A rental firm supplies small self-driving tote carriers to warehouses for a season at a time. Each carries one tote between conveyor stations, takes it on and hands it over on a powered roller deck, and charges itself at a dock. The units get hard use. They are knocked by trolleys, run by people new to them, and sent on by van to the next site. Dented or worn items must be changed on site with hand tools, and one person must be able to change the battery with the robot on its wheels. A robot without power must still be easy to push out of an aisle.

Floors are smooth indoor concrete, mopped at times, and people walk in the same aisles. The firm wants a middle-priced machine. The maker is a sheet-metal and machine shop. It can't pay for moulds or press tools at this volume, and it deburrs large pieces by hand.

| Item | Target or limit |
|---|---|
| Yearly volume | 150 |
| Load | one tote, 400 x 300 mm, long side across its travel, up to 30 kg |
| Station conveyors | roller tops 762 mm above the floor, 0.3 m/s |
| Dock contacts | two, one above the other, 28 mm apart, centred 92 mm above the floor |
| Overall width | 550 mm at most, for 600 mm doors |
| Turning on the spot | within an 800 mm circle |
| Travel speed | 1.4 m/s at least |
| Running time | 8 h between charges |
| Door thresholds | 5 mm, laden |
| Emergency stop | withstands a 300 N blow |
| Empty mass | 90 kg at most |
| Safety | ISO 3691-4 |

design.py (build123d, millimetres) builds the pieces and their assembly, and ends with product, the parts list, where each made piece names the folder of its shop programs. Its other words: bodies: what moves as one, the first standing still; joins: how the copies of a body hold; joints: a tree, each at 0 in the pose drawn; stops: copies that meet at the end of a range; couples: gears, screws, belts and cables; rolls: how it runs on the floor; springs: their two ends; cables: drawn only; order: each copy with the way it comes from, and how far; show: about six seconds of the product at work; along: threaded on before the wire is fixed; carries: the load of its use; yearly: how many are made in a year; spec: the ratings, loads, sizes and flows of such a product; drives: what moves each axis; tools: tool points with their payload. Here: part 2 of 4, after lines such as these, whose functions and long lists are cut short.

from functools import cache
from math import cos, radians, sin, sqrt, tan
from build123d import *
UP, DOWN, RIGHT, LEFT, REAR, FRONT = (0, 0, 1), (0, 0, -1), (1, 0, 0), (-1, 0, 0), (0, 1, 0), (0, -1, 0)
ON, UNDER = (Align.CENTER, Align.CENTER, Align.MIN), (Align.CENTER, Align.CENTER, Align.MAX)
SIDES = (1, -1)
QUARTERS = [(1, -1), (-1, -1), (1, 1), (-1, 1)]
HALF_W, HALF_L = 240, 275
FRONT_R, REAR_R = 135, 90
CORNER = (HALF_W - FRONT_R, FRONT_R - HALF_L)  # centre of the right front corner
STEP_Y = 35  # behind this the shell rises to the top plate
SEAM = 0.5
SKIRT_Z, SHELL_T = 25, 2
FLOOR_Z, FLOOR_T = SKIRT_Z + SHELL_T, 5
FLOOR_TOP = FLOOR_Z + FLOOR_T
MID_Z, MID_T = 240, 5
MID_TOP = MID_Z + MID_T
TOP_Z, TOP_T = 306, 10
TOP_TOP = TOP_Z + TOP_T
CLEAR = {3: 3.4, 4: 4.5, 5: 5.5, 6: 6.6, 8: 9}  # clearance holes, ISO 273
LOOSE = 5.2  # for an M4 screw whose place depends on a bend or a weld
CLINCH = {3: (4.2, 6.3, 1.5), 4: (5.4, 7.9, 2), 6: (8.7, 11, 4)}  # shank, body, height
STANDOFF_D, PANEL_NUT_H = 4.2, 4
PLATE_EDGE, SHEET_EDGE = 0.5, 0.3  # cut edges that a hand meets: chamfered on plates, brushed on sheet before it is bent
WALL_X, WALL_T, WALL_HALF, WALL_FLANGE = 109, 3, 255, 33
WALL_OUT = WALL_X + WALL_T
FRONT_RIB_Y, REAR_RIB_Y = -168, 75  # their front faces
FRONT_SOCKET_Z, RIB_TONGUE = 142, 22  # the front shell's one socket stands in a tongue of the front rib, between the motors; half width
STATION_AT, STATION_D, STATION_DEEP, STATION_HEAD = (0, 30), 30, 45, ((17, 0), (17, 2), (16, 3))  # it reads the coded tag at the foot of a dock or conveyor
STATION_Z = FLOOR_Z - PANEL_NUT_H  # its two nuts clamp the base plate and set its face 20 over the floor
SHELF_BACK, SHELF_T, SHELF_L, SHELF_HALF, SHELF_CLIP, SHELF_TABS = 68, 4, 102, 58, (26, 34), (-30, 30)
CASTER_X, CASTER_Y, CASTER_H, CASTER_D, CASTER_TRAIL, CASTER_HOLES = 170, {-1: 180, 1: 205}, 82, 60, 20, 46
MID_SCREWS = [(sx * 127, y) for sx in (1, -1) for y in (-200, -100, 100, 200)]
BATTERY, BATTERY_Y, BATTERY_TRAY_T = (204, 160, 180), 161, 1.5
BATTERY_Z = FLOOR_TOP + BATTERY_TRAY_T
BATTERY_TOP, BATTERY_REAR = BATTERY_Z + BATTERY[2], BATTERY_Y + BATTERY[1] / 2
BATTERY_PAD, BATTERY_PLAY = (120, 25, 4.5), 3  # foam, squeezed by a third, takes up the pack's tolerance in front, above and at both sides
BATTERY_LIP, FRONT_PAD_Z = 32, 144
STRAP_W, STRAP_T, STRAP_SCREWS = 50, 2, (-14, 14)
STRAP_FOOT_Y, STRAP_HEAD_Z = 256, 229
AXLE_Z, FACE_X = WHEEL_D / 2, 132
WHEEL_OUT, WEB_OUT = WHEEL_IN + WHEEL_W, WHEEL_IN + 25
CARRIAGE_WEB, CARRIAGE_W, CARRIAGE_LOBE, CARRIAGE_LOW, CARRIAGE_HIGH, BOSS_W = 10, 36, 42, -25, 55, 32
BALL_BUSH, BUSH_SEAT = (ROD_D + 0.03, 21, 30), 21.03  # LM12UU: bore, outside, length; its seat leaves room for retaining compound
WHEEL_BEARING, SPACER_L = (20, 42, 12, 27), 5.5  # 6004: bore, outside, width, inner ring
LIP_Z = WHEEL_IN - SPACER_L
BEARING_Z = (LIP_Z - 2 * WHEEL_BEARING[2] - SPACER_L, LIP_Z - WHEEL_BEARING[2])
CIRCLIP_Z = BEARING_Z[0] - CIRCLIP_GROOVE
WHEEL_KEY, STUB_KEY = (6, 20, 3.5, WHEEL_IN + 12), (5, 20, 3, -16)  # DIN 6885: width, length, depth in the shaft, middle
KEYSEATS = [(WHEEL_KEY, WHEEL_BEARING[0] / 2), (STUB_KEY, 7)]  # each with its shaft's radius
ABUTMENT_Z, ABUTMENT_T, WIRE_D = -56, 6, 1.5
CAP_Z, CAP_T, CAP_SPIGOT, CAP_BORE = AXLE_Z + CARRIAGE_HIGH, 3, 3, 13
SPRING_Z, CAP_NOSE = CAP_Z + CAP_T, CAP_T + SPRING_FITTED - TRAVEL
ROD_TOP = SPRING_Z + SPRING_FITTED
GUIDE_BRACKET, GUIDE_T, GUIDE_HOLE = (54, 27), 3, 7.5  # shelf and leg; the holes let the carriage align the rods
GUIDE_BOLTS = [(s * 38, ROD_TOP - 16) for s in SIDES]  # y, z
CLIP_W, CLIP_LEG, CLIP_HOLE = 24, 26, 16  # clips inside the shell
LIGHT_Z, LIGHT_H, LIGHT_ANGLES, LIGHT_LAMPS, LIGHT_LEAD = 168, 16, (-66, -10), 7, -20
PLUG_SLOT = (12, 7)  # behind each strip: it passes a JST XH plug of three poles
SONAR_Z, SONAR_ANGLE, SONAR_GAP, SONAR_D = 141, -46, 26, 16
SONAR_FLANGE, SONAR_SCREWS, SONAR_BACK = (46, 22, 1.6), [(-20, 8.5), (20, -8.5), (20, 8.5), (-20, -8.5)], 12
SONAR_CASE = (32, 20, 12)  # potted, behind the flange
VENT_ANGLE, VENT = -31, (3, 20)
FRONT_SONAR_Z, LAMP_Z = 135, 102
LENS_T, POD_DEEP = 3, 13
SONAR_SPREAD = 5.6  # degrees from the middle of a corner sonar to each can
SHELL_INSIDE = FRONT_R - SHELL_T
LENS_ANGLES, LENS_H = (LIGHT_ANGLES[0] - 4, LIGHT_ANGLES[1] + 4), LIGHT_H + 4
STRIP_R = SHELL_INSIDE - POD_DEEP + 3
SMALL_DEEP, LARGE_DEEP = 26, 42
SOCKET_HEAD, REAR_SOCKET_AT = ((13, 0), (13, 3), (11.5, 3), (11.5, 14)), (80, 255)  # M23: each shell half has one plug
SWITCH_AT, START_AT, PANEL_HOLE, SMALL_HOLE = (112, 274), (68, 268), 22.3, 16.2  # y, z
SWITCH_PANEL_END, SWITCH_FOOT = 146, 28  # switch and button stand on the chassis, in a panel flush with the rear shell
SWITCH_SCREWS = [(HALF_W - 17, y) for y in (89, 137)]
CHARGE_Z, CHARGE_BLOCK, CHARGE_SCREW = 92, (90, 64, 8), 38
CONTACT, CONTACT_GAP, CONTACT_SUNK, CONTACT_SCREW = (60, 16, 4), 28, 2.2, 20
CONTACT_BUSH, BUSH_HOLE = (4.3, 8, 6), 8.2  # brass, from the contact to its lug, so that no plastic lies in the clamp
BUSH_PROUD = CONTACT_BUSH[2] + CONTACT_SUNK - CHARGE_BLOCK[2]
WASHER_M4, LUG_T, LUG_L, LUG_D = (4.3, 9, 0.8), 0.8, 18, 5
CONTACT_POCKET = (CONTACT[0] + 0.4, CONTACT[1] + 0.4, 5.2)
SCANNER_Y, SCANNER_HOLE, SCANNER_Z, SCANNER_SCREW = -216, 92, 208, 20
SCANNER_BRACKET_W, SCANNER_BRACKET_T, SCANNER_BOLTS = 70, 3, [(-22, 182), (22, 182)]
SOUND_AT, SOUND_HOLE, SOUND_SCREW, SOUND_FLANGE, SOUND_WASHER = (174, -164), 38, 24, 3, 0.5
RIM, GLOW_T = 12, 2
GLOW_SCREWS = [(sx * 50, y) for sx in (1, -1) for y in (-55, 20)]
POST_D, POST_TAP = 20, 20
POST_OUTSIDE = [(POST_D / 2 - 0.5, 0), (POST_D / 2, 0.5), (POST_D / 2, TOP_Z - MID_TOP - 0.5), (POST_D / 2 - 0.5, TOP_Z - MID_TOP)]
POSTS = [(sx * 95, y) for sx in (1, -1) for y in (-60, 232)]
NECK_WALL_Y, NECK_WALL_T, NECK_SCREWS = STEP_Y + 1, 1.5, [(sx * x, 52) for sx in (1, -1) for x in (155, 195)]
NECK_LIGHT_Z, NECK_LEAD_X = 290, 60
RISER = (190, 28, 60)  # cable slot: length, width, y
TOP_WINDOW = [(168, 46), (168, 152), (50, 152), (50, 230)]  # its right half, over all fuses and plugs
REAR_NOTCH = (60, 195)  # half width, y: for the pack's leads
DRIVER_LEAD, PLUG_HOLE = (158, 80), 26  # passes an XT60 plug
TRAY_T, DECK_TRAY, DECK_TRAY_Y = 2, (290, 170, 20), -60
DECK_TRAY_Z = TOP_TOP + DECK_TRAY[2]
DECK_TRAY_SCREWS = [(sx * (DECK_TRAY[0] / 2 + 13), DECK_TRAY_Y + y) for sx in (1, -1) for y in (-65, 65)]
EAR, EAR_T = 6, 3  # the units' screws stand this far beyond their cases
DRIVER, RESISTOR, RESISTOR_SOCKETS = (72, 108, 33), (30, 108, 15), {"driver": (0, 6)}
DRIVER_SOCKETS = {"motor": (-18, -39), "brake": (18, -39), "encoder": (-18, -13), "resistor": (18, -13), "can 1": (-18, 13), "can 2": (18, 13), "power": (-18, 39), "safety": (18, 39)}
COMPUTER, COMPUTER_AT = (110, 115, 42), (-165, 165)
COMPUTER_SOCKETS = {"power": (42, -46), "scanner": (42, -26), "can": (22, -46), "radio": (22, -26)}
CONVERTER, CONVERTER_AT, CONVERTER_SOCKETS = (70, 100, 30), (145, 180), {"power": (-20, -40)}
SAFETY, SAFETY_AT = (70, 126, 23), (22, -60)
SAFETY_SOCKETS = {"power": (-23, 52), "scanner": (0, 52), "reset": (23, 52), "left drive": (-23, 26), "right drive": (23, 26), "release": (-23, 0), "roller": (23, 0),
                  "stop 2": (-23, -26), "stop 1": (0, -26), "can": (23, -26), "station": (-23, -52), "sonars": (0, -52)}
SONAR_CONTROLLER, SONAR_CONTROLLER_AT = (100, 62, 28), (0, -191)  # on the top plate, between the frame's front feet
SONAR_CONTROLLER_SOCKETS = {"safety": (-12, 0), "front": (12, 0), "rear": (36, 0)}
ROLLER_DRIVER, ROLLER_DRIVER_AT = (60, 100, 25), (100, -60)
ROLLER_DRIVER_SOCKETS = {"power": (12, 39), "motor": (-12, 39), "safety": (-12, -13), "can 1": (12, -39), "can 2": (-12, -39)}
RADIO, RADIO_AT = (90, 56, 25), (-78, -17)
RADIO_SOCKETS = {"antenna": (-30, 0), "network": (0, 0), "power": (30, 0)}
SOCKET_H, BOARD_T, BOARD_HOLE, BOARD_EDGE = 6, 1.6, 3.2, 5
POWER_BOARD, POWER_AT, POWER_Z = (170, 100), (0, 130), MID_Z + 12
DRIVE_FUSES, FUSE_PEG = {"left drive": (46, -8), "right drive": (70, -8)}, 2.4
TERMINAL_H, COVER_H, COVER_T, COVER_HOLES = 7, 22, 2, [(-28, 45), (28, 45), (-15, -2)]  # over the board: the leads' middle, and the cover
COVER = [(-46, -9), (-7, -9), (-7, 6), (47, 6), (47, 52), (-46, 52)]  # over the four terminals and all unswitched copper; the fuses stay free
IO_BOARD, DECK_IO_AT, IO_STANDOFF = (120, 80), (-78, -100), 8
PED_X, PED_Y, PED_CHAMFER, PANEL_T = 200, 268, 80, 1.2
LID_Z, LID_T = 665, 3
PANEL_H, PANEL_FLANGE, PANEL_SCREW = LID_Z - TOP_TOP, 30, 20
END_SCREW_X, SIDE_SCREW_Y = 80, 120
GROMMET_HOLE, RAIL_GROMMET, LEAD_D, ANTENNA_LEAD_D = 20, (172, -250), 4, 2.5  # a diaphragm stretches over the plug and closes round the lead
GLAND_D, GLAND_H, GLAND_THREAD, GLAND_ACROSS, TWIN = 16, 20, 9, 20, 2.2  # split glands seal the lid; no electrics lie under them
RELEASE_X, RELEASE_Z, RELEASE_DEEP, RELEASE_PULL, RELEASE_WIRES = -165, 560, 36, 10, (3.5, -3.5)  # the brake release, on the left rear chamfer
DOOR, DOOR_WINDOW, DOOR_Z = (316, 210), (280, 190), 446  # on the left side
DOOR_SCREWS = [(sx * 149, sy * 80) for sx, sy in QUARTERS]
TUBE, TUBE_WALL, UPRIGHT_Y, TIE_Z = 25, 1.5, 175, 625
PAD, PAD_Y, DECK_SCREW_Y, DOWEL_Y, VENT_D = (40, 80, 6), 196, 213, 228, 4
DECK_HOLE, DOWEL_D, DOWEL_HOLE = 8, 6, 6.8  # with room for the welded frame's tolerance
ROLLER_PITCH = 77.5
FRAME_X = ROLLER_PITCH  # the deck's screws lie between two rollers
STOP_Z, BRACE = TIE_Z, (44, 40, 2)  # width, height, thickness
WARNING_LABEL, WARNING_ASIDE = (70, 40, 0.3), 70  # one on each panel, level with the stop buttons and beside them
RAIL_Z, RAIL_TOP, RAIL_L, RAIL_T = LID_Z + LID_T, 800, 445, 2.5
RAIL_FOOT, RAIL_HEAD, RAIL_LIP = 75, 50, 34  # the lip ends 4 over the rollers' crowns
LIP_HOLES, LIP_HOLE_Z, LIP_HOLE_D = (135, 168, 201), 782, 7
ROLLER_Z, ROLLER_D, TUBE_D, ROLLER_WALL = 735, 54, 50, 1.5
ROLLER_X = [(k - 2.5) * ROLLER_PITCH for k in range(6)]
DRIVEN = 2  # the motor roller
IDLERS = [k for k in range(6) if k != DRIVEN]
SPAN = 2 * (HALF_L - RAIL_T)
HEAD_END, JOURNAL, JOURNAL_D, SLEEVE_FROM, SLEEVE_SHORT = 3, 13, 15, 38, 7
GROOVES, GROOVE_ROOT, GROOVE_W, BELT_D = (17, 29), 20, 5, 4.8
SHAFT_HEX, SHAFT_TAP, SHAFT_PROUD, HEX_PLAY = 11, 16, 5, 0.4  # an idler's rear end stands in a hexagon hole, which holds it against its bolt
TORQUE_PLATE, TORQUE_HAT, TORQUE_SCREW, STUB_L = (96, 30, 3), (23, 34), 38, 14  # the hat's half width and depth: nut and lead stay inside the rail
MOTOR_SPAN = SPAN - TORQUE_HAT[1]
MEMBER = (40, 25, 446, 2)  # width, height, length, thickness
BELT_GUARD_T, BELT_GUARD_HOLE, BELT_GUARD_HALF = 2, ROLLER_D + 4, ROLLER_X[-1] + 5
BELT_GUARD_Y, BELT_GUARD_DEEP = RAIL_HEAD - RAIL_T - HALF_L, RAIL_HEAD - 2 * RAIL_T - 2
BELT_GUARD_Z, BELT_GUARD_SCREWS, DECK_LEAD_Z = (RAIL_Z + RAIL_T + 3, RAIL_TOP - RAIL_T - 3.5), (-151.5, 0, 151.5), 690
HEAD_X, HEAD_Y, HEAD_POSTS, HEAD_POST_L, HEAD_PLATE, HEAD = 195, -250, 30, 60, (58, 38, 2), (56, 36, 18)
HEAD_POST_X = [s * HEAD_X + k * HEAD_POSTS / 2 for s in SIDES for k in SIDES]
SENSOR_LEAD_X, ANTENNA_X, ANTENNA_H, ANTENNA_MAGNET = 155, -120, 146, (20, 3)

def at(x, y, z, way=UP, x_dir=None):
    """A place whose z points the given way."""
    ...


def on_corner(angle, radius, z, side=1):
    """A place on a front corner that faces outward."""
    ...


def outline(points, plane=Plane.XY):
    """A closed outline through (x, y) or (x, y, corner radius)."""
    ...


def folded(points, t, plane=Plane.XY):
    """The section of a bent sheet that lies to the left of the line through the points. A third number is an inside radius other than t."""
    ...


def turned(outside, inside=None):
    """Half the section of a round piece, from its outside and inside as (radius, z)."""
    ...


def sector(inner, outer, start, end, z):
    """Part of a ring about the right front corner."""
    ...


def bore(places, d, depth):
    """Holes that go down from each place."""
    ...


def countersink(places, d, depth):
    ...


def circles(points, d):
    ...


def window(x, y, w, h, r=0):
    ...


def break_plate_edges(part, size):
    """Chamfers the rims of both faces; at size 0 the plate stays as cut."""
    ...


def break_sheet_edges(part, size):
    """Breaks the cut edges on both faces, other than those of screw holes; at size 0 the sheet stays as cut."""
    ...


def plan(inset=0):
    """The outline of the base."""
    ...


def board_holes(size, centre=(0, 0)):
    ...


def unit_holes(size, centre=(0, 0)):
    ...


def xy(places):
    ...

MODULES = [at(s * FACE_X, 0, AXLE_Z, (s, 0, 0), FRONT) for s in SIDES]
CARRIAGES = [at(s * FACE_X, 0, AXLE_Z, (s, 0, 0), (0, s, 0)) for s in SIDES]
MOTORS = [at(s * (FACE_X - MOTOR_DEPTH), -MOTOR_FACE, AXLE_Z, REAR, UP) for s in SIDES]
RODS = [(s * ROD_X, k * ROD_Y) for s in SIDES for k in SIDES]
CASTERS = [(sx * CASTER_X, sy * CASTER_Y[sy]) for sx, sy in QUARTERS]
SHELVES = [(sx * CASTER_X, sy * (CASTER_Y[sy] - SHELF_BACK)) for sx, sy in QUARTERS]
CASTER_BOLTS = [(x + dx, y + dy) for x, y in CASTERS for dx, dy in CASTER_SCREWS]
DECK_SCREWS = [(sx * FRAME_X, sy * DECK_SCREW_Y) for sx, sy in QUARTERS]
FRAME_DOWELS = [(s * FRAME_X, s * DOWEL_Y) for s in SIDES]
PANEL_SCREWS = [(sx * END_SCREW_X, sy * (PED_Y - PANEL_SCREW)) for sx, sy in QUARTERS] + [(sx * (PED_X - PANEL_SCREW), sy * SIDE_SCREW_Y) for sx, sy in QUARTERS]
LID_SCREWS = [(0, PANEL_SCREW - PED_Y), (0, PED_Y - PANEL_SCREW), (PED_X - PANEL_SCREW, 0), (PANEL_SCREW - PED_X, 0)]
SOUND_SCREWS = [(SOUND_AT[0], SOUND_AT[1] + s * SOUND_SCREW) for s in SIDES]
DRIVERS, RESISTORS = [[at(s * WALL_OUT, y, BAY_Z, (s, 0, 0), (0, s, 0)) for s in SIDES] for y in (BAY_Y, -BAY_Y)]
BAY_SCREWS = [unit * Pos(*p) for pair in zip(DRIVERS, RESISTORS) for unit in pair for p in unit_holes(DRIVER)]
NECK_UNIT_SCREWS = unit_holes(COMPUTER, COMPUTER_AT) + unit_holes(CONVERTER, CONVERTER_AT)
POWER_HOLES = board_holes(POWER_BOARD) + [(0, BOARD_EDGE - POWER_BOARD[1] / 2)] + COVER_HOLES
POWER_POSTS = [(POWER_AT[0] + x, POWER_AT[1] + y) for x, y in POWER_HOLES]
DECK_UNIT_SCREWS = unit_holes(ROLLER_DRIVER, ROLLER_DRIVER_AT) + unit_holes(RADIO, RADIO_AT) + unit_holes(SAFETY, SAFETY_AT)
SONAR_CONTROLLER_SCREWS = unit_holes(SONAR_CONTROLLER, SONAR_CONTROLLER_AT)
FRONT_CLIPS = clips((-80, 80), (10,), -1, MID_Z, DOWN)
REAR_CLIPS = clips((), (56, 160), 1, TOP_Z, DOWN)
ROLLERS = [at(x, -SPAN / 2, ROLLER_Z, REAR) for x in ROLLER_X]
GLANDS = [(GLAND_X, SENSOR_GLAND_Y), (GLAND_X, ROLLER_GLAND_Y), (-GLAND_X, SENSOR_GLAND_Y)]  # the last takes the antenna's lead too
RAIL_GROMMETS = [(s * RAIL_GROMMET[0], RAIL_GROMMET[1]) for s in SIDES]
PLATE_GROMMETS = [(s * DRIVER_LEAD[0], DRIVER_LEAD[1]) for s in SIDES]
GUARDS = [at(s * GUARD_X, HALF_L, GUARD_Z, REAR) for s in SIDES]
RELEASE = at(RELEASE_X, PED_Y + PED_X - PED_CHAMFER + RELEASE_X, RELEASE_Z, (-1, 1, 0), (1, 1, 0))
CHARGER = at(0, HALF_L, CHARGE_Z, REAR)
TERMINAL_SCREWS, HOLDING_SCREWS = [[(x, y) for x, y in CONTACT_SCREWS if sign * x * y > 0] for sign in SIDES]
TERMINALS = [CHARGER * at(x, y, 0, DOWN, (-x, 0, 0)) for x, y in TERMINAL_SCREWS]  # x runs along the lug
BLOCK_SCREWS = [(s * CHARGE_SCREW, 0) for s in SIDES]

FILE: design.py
# ================================================================ Shell
def light_window(side):
    """The window of a light strip, the holes of a corner sonar and the slot beside them."""
    start, end = LIGHT_ANGLES if side > 0 else (180 - LIGHT_ANGLES[1], 180 - LIGHT_ANGLES[0])
    band = sector(FRONT_R - 5, FRONT_R + 5, start, end, LIGHT_Z - SKIRT_Z)
    extrude(band.moved(Pos((side - 1) * CORNER[0], 0)), amount=LIGHT_H / 2, both=True, mode=Mode.SUBTRACT)
    bore([on_corner(a, FRONT_R + 1, LIGHT_Z - SKIRT_Z, side) for a in LIGHT_ANGLES], LIGHT_H, 5)
    bore([on_corner(SONAR_ANGLE + s * SONAR_SPREAD, FRONT_R + 1, SONAR_Z - SKIRT_Z, side) for s in SIDES], SONAR_D + 1, 5)
    with Locations(on_corner(VENT_ANGLE, FRONT_R, SONAR_Z - SKIRT_Z - 3, side)):
        Box(*VENT, 8, mode=Mode.SUBTRACT)


@cache
def make_front_shell(edge=SHEET_EDGE):
    r, end = FRONT_R - SHELL_T, STEP_Y - SEAM / 2
    with BuildPart() as part:
        extrude(folded([(-HALF_W, end), (-HALF_W, -HALF_L, r), (HALF_W, -HALF_L, r), (HALF_W, end)], SHELL_T), amount=MID_Z - SKIRT_Z, dir=UP)
        for side in SIDES:
            light_window(side)
        bore([at(s * SONAR_GAP / 2, -HALF_L, FRONT_SONAR_Z - SKIRT_Z, FRONT) for s in SIDES], SONAR_D + 0.5, SHELL_T)
        bore([at(0, -HALF_L, LAMP_Z - SKIRT_Z, FRONT)], SMALL_HOLE, SHELL_T)
        break_sheet_edges(part, edge)
    return part.part


@cache
def make_rear_shell(edge=SHEET_EDGE):
    r, end = REAR_R - SHELL_T, STEP_Y + SEAM / 2
    charger = Pos(0, 0, -SKIRT_Z) * CHARGER
    with BuildPart() as part:
        extrude(folded([(HALF_W, end), (HALF_W, HALF_L, r), (-HALF_W, HALF_L, r), (-HALF_W, end)], SHELL_T), amount=TOP_Z - SKIRT_Z, dir=UP)
        with BuildSketch(Plane.YZ.offset(HALF_W)):
            with Locations((SWITCH_PANEL_END + SEAM, MID_TOP - SEAM - SKIRT_Z)):
                RectangleRounded(SWITCH_PANEL_END, TOP_Z, 1, align=(Align.MAX, Align.MIN))  # it slides off round the switch panel
        extrude(amount=-SHELL_T, mode=Mode.SUBTRACT)
        bore([charger * Pos(*p) for p in BLOCK_SCREWS], CLINCH[4][0], SHELL_T)
        bore([Pos(0, 0, -SKIRT_Z) * place for place in GUARDS], PANEL_HOLE, SHELL_T)
        with BuildSketch(Plane(charger)):
            RectangleRounded(2 * CONTACT_SCREW + 18, CONTACT_GAP + 18, 5)
        extrude(amount=-SHELL_T, mode=Mode.SUBTRACT)
        break_sheet_edges(part, edge)
    return part.part


@cache
def make_switch_panel():
    """Its foot stands on the mid plate, and a clip holds its head to the top plate."""
    front, high = STEP_Y + SEAM / 2, TOP_Z - MID_TOP
    with BuildPart() as part:
        extrude(folded([(HALF_W - SWITCH_FOOT, 0), (HALF_W, 0), (HALF_W, high)], SHELL_T, Plane.XZ.offset(-front)), amount=SWITCH_PANEL_END - front, dir=REAR)
        for (y, z), d in ((SWITCH_AT, PANEL_HOLE), (START_AT, SMALL_HOLE)):
            bore([at(HALF_W, y, z - MID_TOP, RIGHT)], d, SHELL_T)
        bore([(x, y, SHELL_T) for x, y in SWITCH_SCREWS], LOOSE, SHELL_T)
    return part.part


@cache
def make_shell_clip(hole):
    """An upper clip takes a clinch nut, a lower one a peg."""
    wall = CLIP_HOLE - SHELL_T
    with BuildPart() as part:
        extrude(folded([(wall - CLIP_LEG + 2, 0), (wall, 0), (wall, CLIP_LEG - 4)], SHELL_T, Plane.XZ), amount=CLIP_W / 2, both=True)
        bore([(0, 0, SHELL_T)], hole, SHELL_T)
    return part.part


def sonar_seat(place):
    bore([place * at(s * SONAR_GAP / 2, 0, 0, DOWN) for s in SIDES], SONAR_D + 0.6, 15)
    bore([place * at(x, y, 0, DOWN) for x, y in SONAR_SCREWS], 1.7, 7)


@cache
def make_corner_pod(side):
    """It covers the lens and holds the light strip and the sonar behind a front corner"""
    inner, (start, end) = SHELL_INSIDE - POD_DEEP, LENS_ANGLES
    seat = on_corner(SONAR_ANGLE, FRONT_R - SONAR_BACK - 1, SONAR_Z)
    with BuildPart() as part:
        extrude(sector(inner, SHELL_INSIDE, start - 1.5, end + 1.5, LIGHT_Z), amount=LENS_H / 2 + 3, both=True)
        extrude(sector(inner - 3, SHELL_INSIDE, SONAR_ANGLE - 12, SONAR_ANGLE + 12, SONAR_Z - 14), amount=LIGHT_Z - SONAR_Z + 2, dir=UP)
        with Locations(seat):
            Box(70, 30, 10, align=UNDER, mode=Mode.SUBTRACT)
        extrude(sector(SHELL_INSIDE - LENS_T - 0.6, FRONT_R, start - 0.3, end + 0.3, LIGHT_Z), amount=LENS_H / 2 + 0.6, both=True, mode=Mode.SUBTRACT)
        extrude(sector(STRIP_R, FRONT_R, start + 1, end - 1, LIGHT_Z), amount=6, both=True, mode=Mode.SUBTRACT)
        with Locations(on_corner(LIGHT_LEAD, STRIP_R + 1, LIGHT_Z)):
            Box(*PLUG_SLOT, 6, align=UNDER, mode=Mode.SUBTRACT)
        sonar_seat(seat)
        if side < 0:
            mirror(about=Plane.YZ, mode=Mode.REPLACE)
    return part.part


@cache
def make_light_lens():
    with BuildPart() as part:
        extrude(sector(SHELL_INSIDE - LENS_T, SHELL_INSIDE, *LENS_ANGLES, 0), amount=LENS_H / 2, both=True)
    return part.part


@cache
def make_light_strip():
    start, end = LIGHT_ANGLES
    with BuildPart() as part:
        extrude(sector(STRIP_R, STRIP_R + 1, start - 2.5, end + 2.5, 0), amount=5, both=True)
        with Locations(*[on_corner(start + k * (end - start) / (LIGHT_LAMPS - 1), STRIP_R + 0.5, 0) for k in range(LIGHT_LAMPS)]):
            Box(5, 5, 2.5, align=ON)
    return part.part


@cache
def make_sonar_holder():
    with BuildPart() as part:
        with BuildSketch():
            RectangleRounded(56, 28, 4)
        extrude(amount=SONAR_BACK - SHELL_T)
        sonar_seat(Location())
    return part.part


@cache
def make_sonar():
    with BuildPart() as part:
        Box(*SONAR_FLANGE, align=UNDER)
        with Locations(*[(s * SONAR_GAP / 2, 0) for s in SIDES]):
            Cylinder(SONAR_D / 2, SONAR_BACK, align=ON)
        Box(*SONAR_CASE, align=UNDER)
        bore([(s * SONAR_GAP / 2, 0, SONAR_BACK) for s in SIDES], SONAR_D - 3, 1.5)
        bore([(x, y, 0) for x, y in SONAR_SCREWS], 2.4, 2)
    return part.part


@cache
def make_panel_device(d, deep, head):
    """A lamp, button, sensor or socket for a round panel hole: the threaded barrel lies below z = 0."""
    with BuildPart() as part:
        Cylinder(d / 2, deep, align=UNDER)
        revolve(outline([(0, 0), *head, (0, head[-1][1])], Plane.XZ))
    return part.part


@cache
def make_main_switch():
    with BuildPart() as part:
        with BuildSketch():
            RectangleRounded(52, 44, 4)
        extrude(amount=3)
        Cylinder(11, LARGE_DEEP, align=UNDER)
        Cylinder(16, 9, align=ON)
        with BuildSketch():
            SlotOverall(31, 9, rotation=90)
        extrude(amount=16)
    return part.part


@cache
def make_panel_nut(d):
    with BuildPart() as part:
        with BuildSketch():
            RegularPolygon(d / 2 + 2, 6, major_radius=False)
            circles([(0, 0)], d)
        extrude(amount=PANEL_NUT_H)
    return part.part


@cache
def make_charging_block():
    with BuildPart() as part:
        with BuildSketch():
            RectangleRounded(*CHARGE_BLOCK[:2], 4)
            circles(HOLDING_SCREWS + BLOCK_SCREWS, CLEAR[4])
            circles(TERMINAL_SCREWS, BUSH_HOLE)
        extrude(amount=CHARGE_BLOCK[2])
        with BuildSketch(Plane.XY.offset(CHARGE_BLOCK[2])):
            with Locations(*[(0, s * CONTACT_GAP / 2) for s in SIDES]):
                RectangleRounded(*CONTACT_POCKET)
        extrude(amount=-CONTACT_SUNK, mode=Mode.SUBTRACT)
    return part.part


@cache
def make_charging_contact():
    with BuildPart() as part:
        with BuildSketch():
            RectangleRounded(*CONTACT[:2], 5)
        extrude(amount=CONTACT[2])
        countersink([(s * CONTACT_SCREW, 0, CONTACT[2]) for s in SIDES], 4, CONTACT[2])
    return part.part


@cache
def make_cable_lug():
    with BuildPart() as part:
        with BuildSketch():
            Circle(4)
            Rectangle(LUG_L, 4, align=(Align.MIN, Align.CENTER))
            circles([(0, 0)], 4.3)
        extrude(amount=LUG_T)
        with Locations(at(LUG_L, 0, LUG_D / 2, RIGHT)):
            Cylinder(LUG_D / 2, 10, align=UNDER)
    return part.part


# ================================================================ Neck
@cache
def make_mid_plate(edge=PLATE_EDGE):
    """In front its edge is the white rim of the neck; behind the step it lies inside the shell."""
    front, rear, y = plan(), plan(SHELL_T + 0.5), STEP_Y - SEAM / 2
    notch = [(s * REAR_NOTCH[0], along, 10) for s in SIDES for along in (rear[1][1], REAR_NOTCH[1])[::s]]
    with BuildPart() as part:
        with BuildSketch():
            add(outline([front[0], (HALF_W, y), (rear[1][0], y), rear[1], *notch, rear[2], (rear[2][0], y), (-HALF_W, y), front[3]]))
            circles([(0, SCANNER_Y)], SCANNER_HOLE)
            window(*SOUND_AT, SOUND_HOLE, SOUND_HOLE, 3)
            window(0, RISER[2], *RISER[:2], 10)
            circles(PLATE_GROMMETS, PLUG_HOLE)
            circles(POSTS, CLEAR[8])
            circles([REAR_SOCKET_AT], PANEL_HOLE)
            circles(GLOW_SCREWS + NECK_SCREWS + NECK_UNIT_SCREWS + SWITCH_SCREWS, 4)
            circles(SOUND_SCREWS, 3)
            circles(xy(FRONT_CLIPS), LOOSE)
            circles(POWER_POSTS, STANDOFF_D)
        extrude(amount=MID_T)
        break_plate_edges(part, edge)
        countersink([(x, y, MID_T) for x, y in MID_SCREWS], 6, MID_T)
    return part.part


@cache
def make_edge_trim():
    """It lines the cable slot"""
    w, l, lip = *RISER[:2], 0.8
    with BuildPart() as part:
        for z, high, wider in ((-lip, lip, 3), (0, MID_T, 0), (MID_T, lip, 3)):
            with BuildSketch(Plane.XY.offset(z)):
                RectangleRounded(w + wider, l + wider, 10 + wider / 2)
                window(0, 0, w - 2, l - 2, 9)
            extrude(amount=high)
    return part.part


@cache
def make_glow_panel():
    """A diffuser that the strip on the neck wall lights."""
    edge = plan(RIM)
    with BuildPart() as part:
        with BuildSketch():
            add(outline([edge[0], (HALF_W - RIM, STEP_Y), (RIM - HALF_W, STEP_Y), edge[3]]))
            circles([(0, SCANNER_Y)], SCANNER_HOLE - 2)
            window(*SOUND_AT, SOUND_HOLE, SOUND_HOLE, 3)
            circles([p for p in POSTS if p[1] < STEP_Y], POST_D + 2)
            circles(GLOW_SCREWS, CLEAR[5])
            with Locations(*[Pos(0, 0, -MID_Z) * clip * Pos(5, 0) for clip in FRONT_CLIPS]):
                SlotCenterToCenter(10, 11, mode=Mode.SUBTRACT)  # leaves the shell's screws free
        extrude(amount=GLOW_T)
    return part.part


@cache
def make_neck_post():
    with BuildPart() as part:
        revolve(turned(POST_OUTSIDE))
        bore([at(0, 0, 0, DOWN), at(0, 0, TOP_Z - MID_TOP)], 8, POST_TAP)
    return part.part


@cache
def make_neck_wall():
    high, half, t = TOP_Z - MID_TOP - 0.5, HALF_W - SHELL_T - 0.5, NECK_WALL_T
    with BuildPart() as part:
        extrude(folded([(0, high), (0, 0), (26, 0)], t, Plane.YZ), amount=half, both=True)
        with BuildSketch():
            with Locations((0, 38)):
                RectangleRounded(280, 60, 3)  # clears the cable slot
        extrude(amount=t, mode=Mode.SUBTRACT)
        with Locations((HALF_W, 0, 0)):
            Box(2 * SWITCH_FOOT + 4, 60, 2 * SHELL_T + 1, align=ON, mode=Mode.SUBTRACT)  # clears the switch panel's foot
        bore([(x, y - NECK_WALL_Y, t) for x, y in NECK_SCREWS], LOOSE, t)
        with BuildSketch(Plane(at(NECK_LEAD_X, 0, NECK_LIGHT_Z - MID_TOP, REAR))):
            RectangleRounded(*PLUG_SLOT, 1)
        extrude(amount=t, mode=Mode.SUBTRACT)
    return part.part


@cache
def make_neck_light():
    with BuildPart() as part:
        Box(460, 10, 1, align=ON)
        with GridLocations(32, 0, 15, 1):
            Box(5, 5, 2.5, align=ON)
    return part.part


@cache
def make_top_plate(edge=PLATE_EDGE):
    with BuildPart() as part:
        with BuildSketch():
            add(outline(plan()))
            add(outline([(s * x, y, 8) for s in SIDES for x, y in TOP_WINDOW[::s]]), mode=Mode.SUBTRACT)
            circles(DECK_SCREWS, 8)
            circles(FRAME_DOWELS, DOWEL_D)
            circles(PANEL_SCREWS + DECK_TRAY_SCREWS + SONAR_CONTROLLER_SCREWS, 4)
            circles(xy(REAR_CLIPS), LOOSE)
        extrude(amount=TOP_T)
        break_plate_edges(part, edge)
        countersink([(x, y, TOP_T) for x, y in POSTS], 8, TOP_T)
    return part.part


@cache
def make_scanner_bracket():
    """The origin lies in the front rib's face, level with the scanner's foot."""
    t = SCANNER_BRACKET_T
    with BuildPart() as part:
        extrude(folded([(0, -36), (0, 0), (SCANNER_Y - FRONT_RIB_Y - 32, 0)], t, Plane.YZ), amount=SCANNER_BRACKET_W / 2, both=True)
        bore([at(x, 0, z - SCANNER_Z, REAR) for x, z in SCANNER_BOLTS], LOOSE, t)
        bore([(sx * SCANNER_SCREW, SCANNER_Y - FRONT_RIB_Y + sy * SCANNER_SCREW, 0) for sx, sy in QUARTERS], CLEAR[3], t)
    return part.part


@cache
def make_scanner():
    with BuildPart() as part:
        with BuildSketch():
            RectangleRounded(60, 60, 10)
        extrude(amount=30)
        revolve(outline([(0, 30), (24, 30), (24, 52), (22.5, 52), (23.5, 82), (24, 82), (24, 92, 3), (0, 92)], Plane.XZ))
        with Locations(*[(s * 30, 12, 15) for s in SIDES]):
            Box(2 * SOCKET_H, 12, 12)
        bore([at(sx * SCANNER_SCREW, sy * SCANNER_SCREW, 0, DOWN) for sx, sy in QUARTERS], 3, 8)
    return part.part


@cache
def make_sounder():
    with BuildPart() as part:
        with BuildSketch():
            RectangleRounded(46, 56, 6)
            circles([(0, s * SOUND_SCREW) for s in SIDES], CLEAR[3])
        extrude(amount=SOUND_FLANGE)
        Cylinder(19, 18, align=ON)
        Cone(17, 6, 6, align=ON, mode=Mode.SUBTRACT)
    return part.part


# ================================================================ Electrics
@cache
def make_deck_tray():
    (w, l, high), foot = DECK_TRAY, 22
    side = [(w / 2 - TRAY_T, high - TRAY_T), (w / 2 - TRAY_T, 0), (w / 2 + foot, 0)]
    with BuildPart() as part:
        extrude(folded([(-x, z) for x, z in side[::-1]] + side, TRAY_T, Plane.XZ), amount=l / 2, both=True)
        bore([(x, y - DECK_TRAY_Y, high) for x, y in DECK_UNIT_SCREWS], CLINCH[4][0], TRAY_T)
        bore([(x, y - DECK_TRAY_Y, high) for x, y in board_holes(IO_BOARD, DECK_IO_AT)], STANDOFF_D, TRAY_T)
        bore([(x, y - DECK_TRAY_Y, TRAY_T) for x, y in DECK_TRAY_SCREWS], LOOSE, TRAY_T)
    return part.part


def cased_unit(size, sockets, fins=0):
    """A bought unit in its case, with two ears, keyed sockets on top and cooling fins behind them."""
    w, l, high = size
    with BuildPart() as part:
        with BuildSketch():
            RectangleRounded(w, l, 3)
        extrude(amount=high)
        with BuildSketch():
            RectangleRounded(min(30, w - 8), l + 4 * EAR - 2, 4)
            circles(unit_holes(size), CLEAR[4])
        extrude(amount=EAR_T)
        with Locations(*[(x, y, high) for x, y in sockets.values()]):
            Box(14, 10, SOCKET_H, align=ON)
        if fins:
            with Locations((0, l / 4, high)), GridLocations(w / (fins + 1), 0, fins, 1):
                Box(5, 0.7 * l, 7, align=UNDER, mode=Mode.SUBTRACT)
    return part.part


@cache
def make_servo_driver():
    return cased_unit(DRIVER, DRIVER_SOCKETS)


@cache
def make_braking_resistor():
    return cased_unit(RESISTOR, RESISTOR_SOCKETS)


@cache
def make_converter():
    return cased_unit(CONVERTER, CONVERTER_SOCKETS, fins=7)


@cache
def make_computer():
    return cased_unit(COMPUTER, COMPUTER_SOCKETS, fins=11)


@cache
def make_safety_controller():
    return cased_unit(SAFETY, SAFETY_SOCKETS)


@cache
def make_sonar_controller():
    return cased_unit(SONAR_CONTROLLER, SONAR_CONTROLLER_SOCKETS)


@cache
def make_roller_driver():
    return cased_unit(ROLLER_DRIVER, ROLLER_DRIVER_SOCKETS)


@cache
def make_radio():
    return cased_unit(RADIO, RADIO_SOCKETS)


def bare_board(size, holes, pegs=()):
    with BuildPart() as part:
        with BuildSketch():
            Rectangle(*size)
            circles(holes, BOARD_HOLE)
            if pegs:
                circles(pegs, FUSE_PEG)
        extrude(amount=BOARD_T)
    return part.part


@cache
def make_power_board():
    return bare_board(POWER_BOARD, POWER_HOLES, DRIVE_FUSES.values())

@cache
def make_terminal_cover():
    with BuildPart() as part:
        with BuildSketch():
            add(outline([(x, y, 4) for x, y in COVER]))
            circles(COVER_HOLES, CLEAR[3])
        extrude(amount=COVER_T)
    return part.part


@cache
def make_io_board():
    return bare_board(IO_BOARD, board_holes(IO_BOARD))


# ================================================================ Pedestal
@cache
def make_frame_tube(length, vented):
    with BuildPart() as part:
        with BuildSketch():
            RectangleRounded(TUBE, TUBE, 2 * TUBE_WALL)
            window(0, 0, TUBE - 2 * TUBE_WALL, TUBE - 2 * TUBE_WALL, TUBE_WALL)
        extrude(amount=length / 2, both=True)
        if vented:
            bore([at(TUBE / 2, 0, 0, RIGHT)], VENT_D, TUBE / 2)
    return part.part


@cache
def make_frame_pad(foot):
    """The origin lies under the upright. A foot has a clearance hole and a dowel hole, a head a thread."""
    with BuildPart() as part:
        with BuildSketch():
            with Locations((0, PAD_Y - UPRIGHT_Y)):
                RectangleRounded(*PAD[:2], 4)
            circles([(0, 0)], 10)
            circles([(0, DECK_SCREW_Y - UPRIGHT_Y)], CLEAR[8] if foot else 6)
            if foot:
                circles([(0, DOWEL_Y - UPRIGHT_Y)], DOWEL_HOLE)
        extrude(amount=PAD[2])
    return part.part


def panel_flanges(half):
    """The section of a panel with its top and bottom flange; its outer face lies at y = 0, its inside toward +y."""
    section = folded([(PANEL_FLANGE, PANEL_H), (0, PANEL_H), (0, 0), (PANEL_FLANGE, 0)], PANEL_T, Plane.YZ)
    extrude(section, amount=half, both=True)


def panel_holes(screw):
    bore([(s * screw, PANEL_SCREW, PANEL_T) for s in SIDES], LOOSE, PANEL_T)
    bore([(s * screw, PANEL_SCREW, PANEL_H) for s in SIDES], 10, PANEL_T)  # for the driver
    bore([(0, PANEL_SCREW, PANEL_H)], CLINCH[4][0], PANEL_T)


@cache
def make_end_panel(rear):
    """The face and both chamfers; the returns run on behind the side panels."""
    face, wing = PED_X - PED_CHAMFER, PED_X - PANEL_T - 0.3
    side = [(face, 0), (wing, wing - face), (wing, wing - face + 16)]
    with BuildPart() as part:
        extrude(folded([(-x, y) for x, y in side[::-1]] + side, PANEL_T), amount=PANEL_H, dir=UP)
        with Locations((0, 0, 0), (0, 0, PANEL_H)):
            Box(2 * face - 5, 5, 7, mode=Mode.SUBTRACT)  # bend reliefs
        with Locations(*[Location((s * (wing + 4), wing - face + 4, z), (0, 0, s * 45)) for s in SIDES for z in (0, PANEL_H)]):
            Box(30, 40, 8, mode=Mode.SUBTRACT)  # the returns clear the side panels' flanges
        panel_flanges(face - 4)
        panel_holes(END_SCREW_X)
        if rear:
            bore([at(0, 0, STOP_Z - TOP_TOP, FRONT)], PANEL_HOLE, PANEL_T)
            bore([Rot(0, 0, 180) * Pos(0, -PED_Y, -TOP_TOP) * RELEASE], SMALL_HOLE, PANEL_T)
    return part.part


@cache
def make_side_panel(left, edge=SHEET_EDGE):
    with BuildPart() as part:
        panel_flanges(PED_Y - PED_CHAMFER)
        panel_holes(SIDE_SCREW_Y)
        if left:
            bore([at(0, 0, STOP_Z - TOP_TOP, FRONT)], PANEL_HOLE, PANEL_T)
            with BuildSketch(Plane(at(0, 0, DOOR_Z - TOP_TOP, REAR))):
                RectangleRounded(*DOOR_WINDOW, 12)
                with Locations(*DOOR_SCREWS):
                    Circle(CLINCH[4][0] / 2)
            extrude(amount=PANEL_T, mode=Mode.SUBTRACT)
        break_sheet_edges(part, edge)
    return part.part


@cache
def make_service_door(edge=SHEET_EDGE):
    """It opens on the fuses"""
    with BuildPart() as part:
        with BuildSketch():
            RectangleRounded(*DOOR, 10)
            circles(DOOR_SCREWS, CLEAR[4])
        extrude(amount=PANEL_T)
        break_sheet_edges(part, edge)
    return part.part


@cache
def make_brace(length):
    """A hood over a stop button, from the panel to a tie of the frame, which takes the blow"""
    w, high, t = BRACE
    with BuildPart() as part:
        extrude(folded([(w / 2, w / 2 - high), (w / 2, w / 2), (-w / 2, w / 2), (-w / 2, w / 2 - high)], t), amount=length, dir=UP)
    return part.part


@cache
def make_warning_label():
    """It warns against leaning on the robot, which a held push can tip"""
    with BuildPart() as part:
        with BuildSketch():
            RectangleRounded(*WARNING_LABEL[:2], 3)
        extrude(amount=WARNING_LABEL[2])
    return part.part


@cache
def make_release_guide():
    """The barrel of the brake release, with a chamber for the knob's collar"""
    floor = 4 - RELEASE_DEEP
    with BuildPart() as part:
        revolve(turned([(8, -RELEASE_DEEP), (8, 0), (11, 0), (11, 3), (9, 4)], [(0, -RELEASE_DEEP), (0, floor), (6, floor), (6, -12), (4.03, -12), (4.03, 4)]))
        bore([(x, 0, floor) for x in RELEASE_WIRES], WIRE_D + 1, 4)
    return part.part


@cache
def make_release_knob():
    """Pulled, it frees both wheels' brakes without any supply, and stays out until it is pushed back"""
    collar = -12 - RELEASE_PULL
    with BuildPart() as part:
        revolve(turned([(5.9, collar - 4), (5.9, collar), (4, collar), (4, 4), (7, 4), (7, 18), (18, 20), (18, 28, 3), (10, 30)]))
    return part.part


@cache
def make_lid(edge=PLATE_EDGE):
    with BuildPart() as part:
        with BuildSketch() as sketch:
            Rectangle(2 * PED_X, 2 * PED_Y)
            chamfer(sketch.vertices(), PED_CHAMFER)
            circles(DECK_SCREWS, DECK_HOLE)
            circles(LID_SCREWS, LOOSE)
            circles(GLANDS, GLAND_D + 0.3)
        extrude(amount=LID_T)
        break_plate_edges(part, edge)
    return part.part


@cache
def make_grommet(t, d=GROMMET_HOLE, passes=LEAD_D):
    r = d / 2
    with BuildPart() as part:
        revolve(turned([(r + 0.5, -t - 2), (r + 1.5, -t), (r, -t), (r, 0), (r + 2.5, 0), (r + 1.5, 2)], [(r - 2, -t - 2), (r - 2, 2)]))
        if passes < d - 4:
            Cylinder(r - 1, 1, align=UNDER)
            bore([(0, 0, 0)], passes, 1)
    return part.part


@cache
def make_gland(*leads):
    """Its halves close round leads that have their plugs on; each lead is given as x and diameter."""
    r, dome = GLAND_D / 2, GLAND_ACROSS / 2 - 0.5
    with BuildPart() as part:
        revolve(turned([(r - 1, -GLAND_THREAD), (r, 1 - GLAND_THREAD), (r, 6), (dome, 6), (dome, GLAND_H, 4)]))
        for z, high in ((0, 4), (6, 7)):
            with BuildSketch(Plane.XY.offset(z)):
                RegularPolygon(GLAND_ACROSS / 2, 6, major_radius=False)
            extrude(amount=high)
        for x, d in leads:
            bore([(x, 0, GLAND_H)], d, GLAND_H + GLAND_THREAD)
    return part.part


# ================================================================ Roller deck
@cache
def make_rail(rear, edge=SHEET_EDGE):
    """A channel whose top flange and lip guide the tote; its outer face lies at y = 0."""
    high = RAIL_TOP - RAIL_Z
    motor = -ROLLER_X[DRIVEN]
    with BuildPart() as part:
        extrude(folded([(RAIL_HEAD, high - RAIL_LIP), (RAIL_HEAD, high), (0, high), (0, 0), (RAIL_FOOT, 0)], RAIL_T, Plane.YZ), amount=RAIL_L / 2, both=True)
        fillet([e for e in part.edges().filter_by(GeomType.LINE) if e.length < RAIL_T + 0.1], 4)
        bore([at(s * x, RAIL_HEAD, LIP_HOLE_Z - RAIL_Z, REAR) for s in SIDES for x in LIP_HOLES], LIP_HOLE_D, RAIL_T)
        bore([(s * FRAME_X, HALF_L - DECK_SCREW_Y, RAIL_T) for s in SIDES], DECK_HOLE, RAIL_T)
        bore([(0, HALF_L - PED_Y + PANEL_SCREW, RAIL_T)], 12, RAIL_T)  # clears a screw of the lid
        if rear:
            with BuildSketch(Plane(at(0, 0, ROLLER_Z - RAIL_Z, REAR))):
                with Locations(*[(-ROLLER_X[k], 0) for k in IDLERS]):
                    RegularPolygon((SHAFT_HEX + HEX_PLAY) / 2, 6, major_radius=False)
            extrude(amount=RAIL_T, mode=Mode.SUBTRACT)
            bore([at(motor + s * TORQUE_SCREW, 0, ROLLER_Z - RAIL_Z, FRONT) for s in SIDES], LOOSE, RAIL_T)
        else:
            bore([at(x, 0, ROLLER_Z - RAIL_Z, FRONT) for x in ROLLER_X], 8.5, RAIL_T)
            bore([(x, HALF_L + y, RAIL_T) for x, y in RAIL_GROMMETS], GROMMET_HOLE, RAIL_T)
            bore([(x, HALF_L + HEAD_Y, high) for x in HEAD_POST_X], CLINCH[4][0], RAIL_T)
            countersink([at(x, RAIL_HEAD, LIP_HOLE_Z - RAIL_Z, REAR) for x in BELT_GUARD_SCREWS], 3, RAIL_T)  # flush with the guiding face
        break_sheet_edges(part, edge)
    return part.part


@cache
def make_belt_guard():
    """A wall that the rollers pass through, with returns that shut the rail's ends over and under the outer rollers. The origin lies in its face, level with the rollers."""
    half, deep, t = BELT_GUARD_HALF, BELT_GUARD_DEEP, BELT_GUARD_T
    low, high = (z - ROLLER_Z for z in BELT_GUARD_Z)
    with BuildPart() as part:
        extrude(folded([(half, -deep), (half, 0), (-half, 0), (-half, -deep)], t, Plane.XY.offset(low)), amount=high - low, dir=UP)
        with BuildSketch(Plane.XZ):
            with Locations(*[(x, 0) for x in ROLLER_X]):
                Circle(BELT_GUARD_HOLE / 2)
            with Locations(*[(s * (ROLLER_X[-1] + 5), 0) for s in SIDES]):
                Rectangle(10, BELT_GUARD_HOLE)
        extrude(amount=deep, mode=Mode.SUBTRACT)
        bore([at(x, 0, LIP_HOLE_Z - ROLLER_Z, REAR) for x in BELT_GUARD_SCREWS], CLINCH[3][0], t)
        bore([at(x, 0, DECK_LEAD_Z - ROLLER_Z, REAR) for x, _ in RAIL_GROMMETS], GROMMET_HOLE, t)
    return part.part


@cache
def make_cross_member():
    w, high, length, t = MEMBER
    with BuildPart() as part:
        extrude(folded([(-w / 2, high), (-w / 2, 0), (w / 2, 0), (w / 2, high)], t, Plane.XZ), amount=length / 2, both=True)
        bore([(0, s * DECK_SCREW_Y, t) for s in SIDES], DECK_HOLE, t)
    return part.part


def belt_grooves():
    with BuildSketch(Plane.XZ) as sketch:
        with Locations(*[(GROOVE_ROOT + 6, z) for z in GROOVES]):
            SlotOverall(12, GROOVE_W)
    return sketch.sketch


def roller_body(span, gear=()):
    """A tube with its sleeve, a grooved head and a bearing at each end."""
    r, inner, journal = TUBE_D / 2, TUBE_D / 2 - ROLLER_WALL, JOURNAL_D / 2 + 0.03
    end, sleeve = span - HEAD_END, span - SLEEVE_SHORT
    with BuildPart() as part:
        revolve(turned([(r - 0.5, HEAD_END), (r, HEAD_END + 0.5), (r, SLEEVE_FROM), (ROLLER_D / 2, SLEEVE_FROM), (ROLLER_D / 2, sleeve), (r, sleeve), (r, end - 0.5), (r - 0.5, end)],
                       [(journal, HEAD_END), (journal, JOURNAL), (14, JOURNAL), (14, SLEEVE_FROM), (inner, SLEEVE_FROM), *gear, (inner, span - JOURNAL), (journal, span - JOURNAL), (journal, end)]))
        revolve(belt_grooves(), mode=Mode.SUBTRACT)
    return part.part


@cache
def make_roller_tube():
    return roller_body(SPAN)


@cache
def make_roller_shaft():
    """A hexagon bar with the bearings' inner rings."""
    r = JOURNAL_D / 2
    with BuildPart() as part:
        with BuildSketch():
            RegularPolygon(SHAFT_HEX / 2, 6, major_radius=False)
        extrude(amount=SPAN + SHAFT_PROUD)
        revolve(turned([(r, 0), (r, JOURNAL + 0.05), (10, JOURNAL + 0.05), (10, JOURNAL + 3)]))
        revolve(turned([(10, SPAN - JOURNAL - 3), (10, SPAN - JOURNAL - 0.05), (r, SPAN - JOURNAL - 0.05), (r, SPAN - HEAD_END)]))
        bore([at(0, 0, 0, DOWN)], 8, SHAFT_TAP)
    return part.part


@cache
def make_motor_roller_tube():
    inner = TUBE_D / 2 - ROLLER_WALL
    return roller_body(MOTOR_SPAN, [(inner, 270), (9, 270), (9, 289), (inner, 289)])


@cache
def make_motor_roller_shaft():
    """The fixed shaft with the gear and the motor on it; the lead leaves through its rear end."""
    r = JOURNAL_D / 2
    with BuildPart() as part:
        revolve(turned([(r, 0), (r, JOURNAL + 0.05), (10, JOURNAL + 0.05), (10, 20), (r, 20), (r, 290), (21, 290), (21, 350), (22, 350), (22, 490), (10, 490),
                        (10, MOTOR_SPAN - JOURNAL - 0.05), (r, MOTOR_SPAN - JOURNAL - 0.05), (r, MOTOR_SPAN), (6, MOTOR_SPAN), (6, MOTOR_SPAN + STUB_L)]))
        with Locations(*[(0, s * 7, MOTOR_SPAN) for s in SIDES]):
            Box(14, 4, STUB_L, align=ON, mode=Mode.SUBTRACT)
        bore([at(0, 0, 0, DOWN)], 8, SHAFT_TAP)
    return part.part


@cache
def make_torque_plate():
    """A hat inside the rear rail; the origin lies on the motor roller's shoulder."""
    (length, w, t), (half, deep) = TORQUE_PLATE, TORQUE_HAT
    side = [(half, 0), (half, deep - t), (length / 2, deep - t)]
    with BuildPart() as part:
        extrude(folded([(-x, z) for x, z in side[::-1]] + side, t, Plane.XZ), amount=w / 2, both=True)
        bore([(s * TORQUE_SCREW, 0, deep) for s in SIDES], CLINCH[4][0], t)
        with BuildSketch():
            Circle(6.15)
            Rectangle(14, 10.2, mode=Mode.INTERSECT)  # the motor roller's flats
        extrude(amount=t, mode=Mode.SUBTRACT)
    return part.part


@cache
def make_belt():
    r = GROOVE_ROOT + BELT_D / 2 - 0.2  # stretched into its grooves
    with BuildPart() as part:
        with BuildSketch() as loop:
            SlotCenterToCenter(ROLLER_PITCH, 2 * r)
        with BuildSketch(Plane.YZ):
            with Locations((r, 0)):
                Circle(BELT_D / 2)
        sweep(sections=part.pending_faces[-1], path=loop.wire())
    return part.part


@cache
def make_hex_spacer(d, across, length):
    with BuildPart() as part:
        with BuildSketch():
            RegularPolygon(across / 2, 6, major_radius=False)
        extrude(amount=length)
        Cylinder(d / 2, 6, align=UNDER)
        bore([(0, 0, length)], d, 3 * d)
    return part.part


@cache
def make_sensor_plate():
    with BuildPart() as part:
        with BuildSketch():
            RectangleRounded(*HEAD_PLATE[:2], 4)
            circles([(s * HEAD_POSTS / 2, 0) for s in SIDES], CLEAR[4])
        extrude(amount=HEAD_PLATE[2])
    return part.part


@cache
def make_tote_sensor():
    """It looks across the deck."""
    with BuildPart() as part:
        Box(*HEAD, align=ON)
        fillet(part.edges().filter_by(Axis.Z), 6)
        bore([at(s * 7, HEAD[1] / 2, HEAD[2] / 2, REAR) for s in SIDES], 11, 2)
        bore([(s * HEAD_POSTS / 2, 0, HEAD[2]) for s in SIDES], CLEAR[4], HEAD[2])
    return part.part


@cache
def make_magnet():
    with BuildPart() as part:
        Cylinder(ANTENNA_MAGNET[0] / 2, ANTENNA_MAGNET[1], align=ON)
    return part.part


@cache
def make_antenna():
    with BuildPart() as part:
        revolve(turned([(15, 0), (15, 5), (11, 10), (5.5, 13), (4.5, 30), (2, 52), (1, 54), (1, 92), (2.8, 94), (2.8, 108), (1, 110), (1, ANTENNA_H - 14), (2, ANTENNA_H - 13), (2, ANTENNA_H)]))
        bore([at(0, 0, 0, DOWN)], ANTENNA_MAGNET[0] + 0.1, ANTENNA_MAGNET[1])
    return part.part


# ================================================================ Standard parts
HEADS = {"ISO4762": {3: (5.5, 3, 2.5), 4: (7, 4, 3), 5: (8.5, 5, 4), 6: (10, 6, 5), 8: (13, 8, 6)},  # head, its height, key
         "ISO7380": {3: (5.7, 1.65, 2), 4: (7.6, 2.2, 2.5), 6: (10.5, 3.3, 4), 8: (14, 4.4, 5)},
         "ISO10642": {3: (6.72, 0, 2), 4: (8.96, 0, 2.5), 6: (13.44, 0, 4), 8: (17.92, 0, 5)},
         "TAPPING": {2.2: (4.2, 1.8, 1.3)}}


@cache
def make_screw(standard, d, length):
    head, high, key = HEADS[standard][d]
    r, R = d / 2, head / 2
    shank = [(r - 0.1 * d, -length), (r, 0.1 * d - length)]
    top = {"ISO4762": [(r, 0), (R, 0), (R, 0.9 * high), (R - 0.1 * high, high)], "ISO10642": [(r, r - R), (R, 0)]}
    with BuildPart() as part:
        revolve(turned(shank + top.get(standard, [(r, 0), (R, 0), (R, 0.15 * high), (0.9 * R, 0.4 * high), (0.68 * R, 0.76 * high), (0.45 * R, high)])))
        with BuildSketch(Plane.XY.offset(high)):
            RegularPolygon(key / 2, 6, major_radius=False)
        extrude(amount=-0.5 * d, mode=Mode.SUBTRACT)
    return part.part


@cache
def make_nut(d, across, high):
    with BuildPart() as part:
        with BuildSketch():
            RegularPolygon(across / 2, 6, major_radius=False)
            circles([(0, 0)], d)
        extrude(amount=high)
    return part.part


@cache
def make_ring(d, outside, high):
    """A washer, a standoff or one ring of a bearing."""
    with BuildPart() as part:
        Cylinder(outside / 2, high, align=ON)
        bore([(0, 0, high)], d, high)
    return part.part


@cache
def make_clinch_nut(d):
    shank, body, high = CLINCH[d]
    with BuildPart() as part:
        revolve(turned([(shank / 2, -0.9), (shank / 2, 0), (body / 2, 0), (body / 2, high)], [(d / 2, -0.9), (d / 2, high)]))
    return part.part


@cache
def make_dowel(length):
    r = DOWEL_D / 2
    with BuildPart() as part:
        revolve(turned([(r - 0.6, 0), (r, 0.6), (r, length - 0.6), (r - 0.6, length)]))
    return part.part


def inner_ring(bearing):
    return make_ring(bearing[0], bearing[3], bearing[2])


def outer_ring(bearing):
    return make_ring(bearing[3] + 0.1, bearing[1], bearing[2])


# ================================================================ Where the copies stand
def on_modules(*places):
    return [m * p for m in MODULES for p in places]


def level(points, z, way=UP):
    return [at(x, y, z, way) for x, y in points]


def spun(x, y, z, angle):
    return Location((x, y, z), (0, 0, angle))


def behind(place, t):
    """On the far face of a sheet, facing away from it."""
    return place * at(0, 0, -t, DOWN)


INPUTS = [m * Rot(0, 0, -90) for m in MOTORS]  # clamp screws upward
GUIDES = [spun(s * WALL_OUT, 0, ROD_TOP, 90 - s * 90) for s in SIDES]
GUIDE_SCREWS = [at(s * (WALL_OUT + GUIDE_T), y, z, (s, 0, 0)) for s in SIDES for y, z in GUIDE_BOLTS]
STOPS = [at(0, PED_Y, STOP_Z, REAR), at(-PED_X, 0, STOP_Z, LEFT)]
WARNINGS = [at(WARNING_ASIDE, -PED_Y, STOP_Z, FRONT), at(WARNING_ASIDE, PED_Y, STOP_Z, REAR), at(PED_X, WARNING_ASIDE, STOP_Z, RIGHT), at(-PED_X, WARNING_ASIDE, STOP_Z, LEFT)]
SWITCH, START, LAMP = at(HALF_W, *SWITCH_AT, RIGHT), at(HALF_W, *START_AT, RIGHT), at(0, -HALF_L, LAMP_Z, FRONT)
LIGHTS = [Location((0, 0, LIGHT_Z), (0, turn, 0)) for turn in (0, 180)]
IDLE = [ROLLERS[k] for k in IDLERS]
TORQUE = ROLLERS[DRIVEN] * Pos(0, 0, MOTOR_SPAN)
ROLLER_BOLTS = [at(x, -HALF_L, ROLLER_Z, FRONT) for x in ROLLER_X]
HOLDERS = [CHARGER * at(x, y, 0, DOWN) for x, y in HOLDING_SCREWS]
CONTACT_WASHERS = [p * Pos(0, 0, BUSH_PROUD + LUG_T) for p in TERMINALS] + HOLDERS
HEAD_Z = RAIL_TOP + HEAD_POST_L + HEAD_PLATE[2]
IO_SEAT = Pos(*DECK_IO_AT, DECK_TRAY_Z - TRAY_T)
IO_POSTS = [IO_SEAT * Pos(*p) for p in board_holes(IO_BOARD)]
COVER_Z = POWER_Z + BOARD_T + COVER_H
FRONT_SOCKET, REAR_SOCKET, STATION = at(0, FRONT_RIB_Y, FRONT_SOCKET_Z, FRONT), at(*REAR_SOCKET_AT, MID_Z, DOWN, REAR), at(*STATION_AT, STATION_Z, DOWN)
WASHER_T = 1.6

PLACES = {
    "Base plate": [Pos(0, 0, FLOOR_Z)],
    "Side wall": [spun(WALL_X, 0, FLOOR_TOP, 0), spun(-WALL_X, 0, FLOOR_TOP, 180)],
    "Front rib": [at(0, FRONT_RIB_Y + WALL_T, 0, FRONT)],
    "Rear rib": [at(0, REAR_RIB_Y + WALL_T, 0, FRONT)],
    "Caster shelf": [spun(x, y, FLOOR_TOP, 90 - end * 90) for (x, y), (_, end) in zip(SHELVES, QUARTERS)],
    "Caster nut": level(CASTER_BOLTS, CASTER_H + SHELF_T),
    "Rib nut": [at(x, FRONT_RIB_Y + WALL_T, z, REAR) for x, z in SCANNER_BOLTS] + [at(x, REAR_RIB_Y, STRAP_HEAD_Z, FRONT) for x in STRAP_SCREWS],
    "Battery pad": [at(0, REAR_RIB_Y + WALL_T, FRONT_PAD_Z, REAR), at(0, BATTERY_Y, BATTERY_TOP + BATTERY_PLAY, DOWN, REAR),
                    *[at(s * (BATTERY[0] / 2 + BATTERY_PLAY), BATTERY_Y, FLOOR_TOP + BATTERY_LIP - 2 - BATTERY_PAD[1] / 2, (-s, 0, 0)) for s in SIDES]],
    "Battery tray": [Pos(0, BATTERY_Y, FLOOR_TOP)],
    "Battery": [Pos(0, BATTERY_Y, BATTERY_Z)],
    "Battery strap": [Pos(0, BATTERY_REAR, FLOOR_TOP)],
    "Caster plate": level(CASTERS, CASTER_H),
    "Caster fork": level(CASTERS, CASTER_H),
    "Caster wheel": [at(x, y + CASTER_TRAIL, CASTER_D / 2, RIGHT) for x, y in CASTERS],
    "Wheel carriage": CARRIAGES,
    "Ball bush": [Pos(x, y, z) for x, y in RODS for z in (AXLE_Z + CARRIAGE_LOW, CAP_Z - CAP_SPIGOT - BALL_BUSH[2])],
    "Hub carrier": MODULES, "Axle": MODULES, "Wheel hub": MODULES, "Tyre": MODULES, "Gearbox housing": MODULES, "Gearbox output": MODULES,
    "Circlip": on_modules(Pos(0, 0, CIRCLIP_Z)),
    "Wheel bearing inner ring": on_modules(*[Pos(0, 0, z) for z in BEARING_Z]),
    "Wheel bearing outer ring": on_modules(*[Pos(0, 0, z) for z in BEARING_Z]),
    "Inner spacer": on_modules(Pos(0, 0, BEARING_Z[1] - SPACER_L), Pos(0, 0, LIP_Z)),
    "Outer spacer": on_modules(Pos(0, 0, BEARING_Z[1] - SPACER_L)),
    "Wheel key": on_modules(at(KEYSEATS[0][1] - WHEEL_KEY[2], 0, WHEEL_KEY[3], RIGHT, UP)),
    "Stub key": on_modules(at(KEYSEATS[1][1] - STUB_KEY[2], 0, STUB_KEY[3], RIGHT, UP)),
    "End washer": on_modules(Pos(0, 0, WEB_OUT)),
    "Gearbox input": INPUTS, "Motor stator": MOTORS, "Motor rotor": MOTORS, "Motor brake": MOTORS, "Brake lever": MOTORS, "Motor encoder": MOTORS,
    "Buffer": level(RODS, FLOOR_TOP), "Guide rod": level(RODS, FLOOR_TOP), "Guide bracket": GUIDES,
    "Spring cap": level(RODS, CAP_Z),
    "Spring": level(RODS, SPRING_Z),
    "Servo driver": DRIVERS, "Braking resistor": RESISTORS,
    "Bay nut": [behind(p, WALL_T) for p in BAY_SCREWS],
    "IO board": [IO_SEAT * Pos(0, 0, IO_STANDOFF)],
    "IO standoff": IO_POSTS,
    "Tray nut": level(DECK_UNIT_SCREWS, DECK_TRAY_Z - TRAY_T, DOWN),
    "Scanner bracket": [Pos(0, FRONT_RIB_Y, SCANNER_Z)],
    "Scanner": [Pos(0, SCANNER_Y, SCANNER_Z)],
    "Wall nut": level(MID_SCREWS, MID_Z - WALL_T, DOWN) + [behind(p, GUIDE_T + WALL_T) for p in GUIDE_SCREWS],
    "Mid plate": [Pos(0, 0, MID_Z)],
    "Plate grommet": level(PLATE_GROMMETS, MID_TOP),
    "Edge trim": [Pos(0, RISER[2], MID_Z)],
    "Sounder": [at(*SOUND_AT, MID_Z, DOWN)], "Sounder washer": level(SOUND_SCREWS, MID_Z - SOUND_FLANGE, DOWN),
    "Neck post": level(POSTS, MID_TOP),
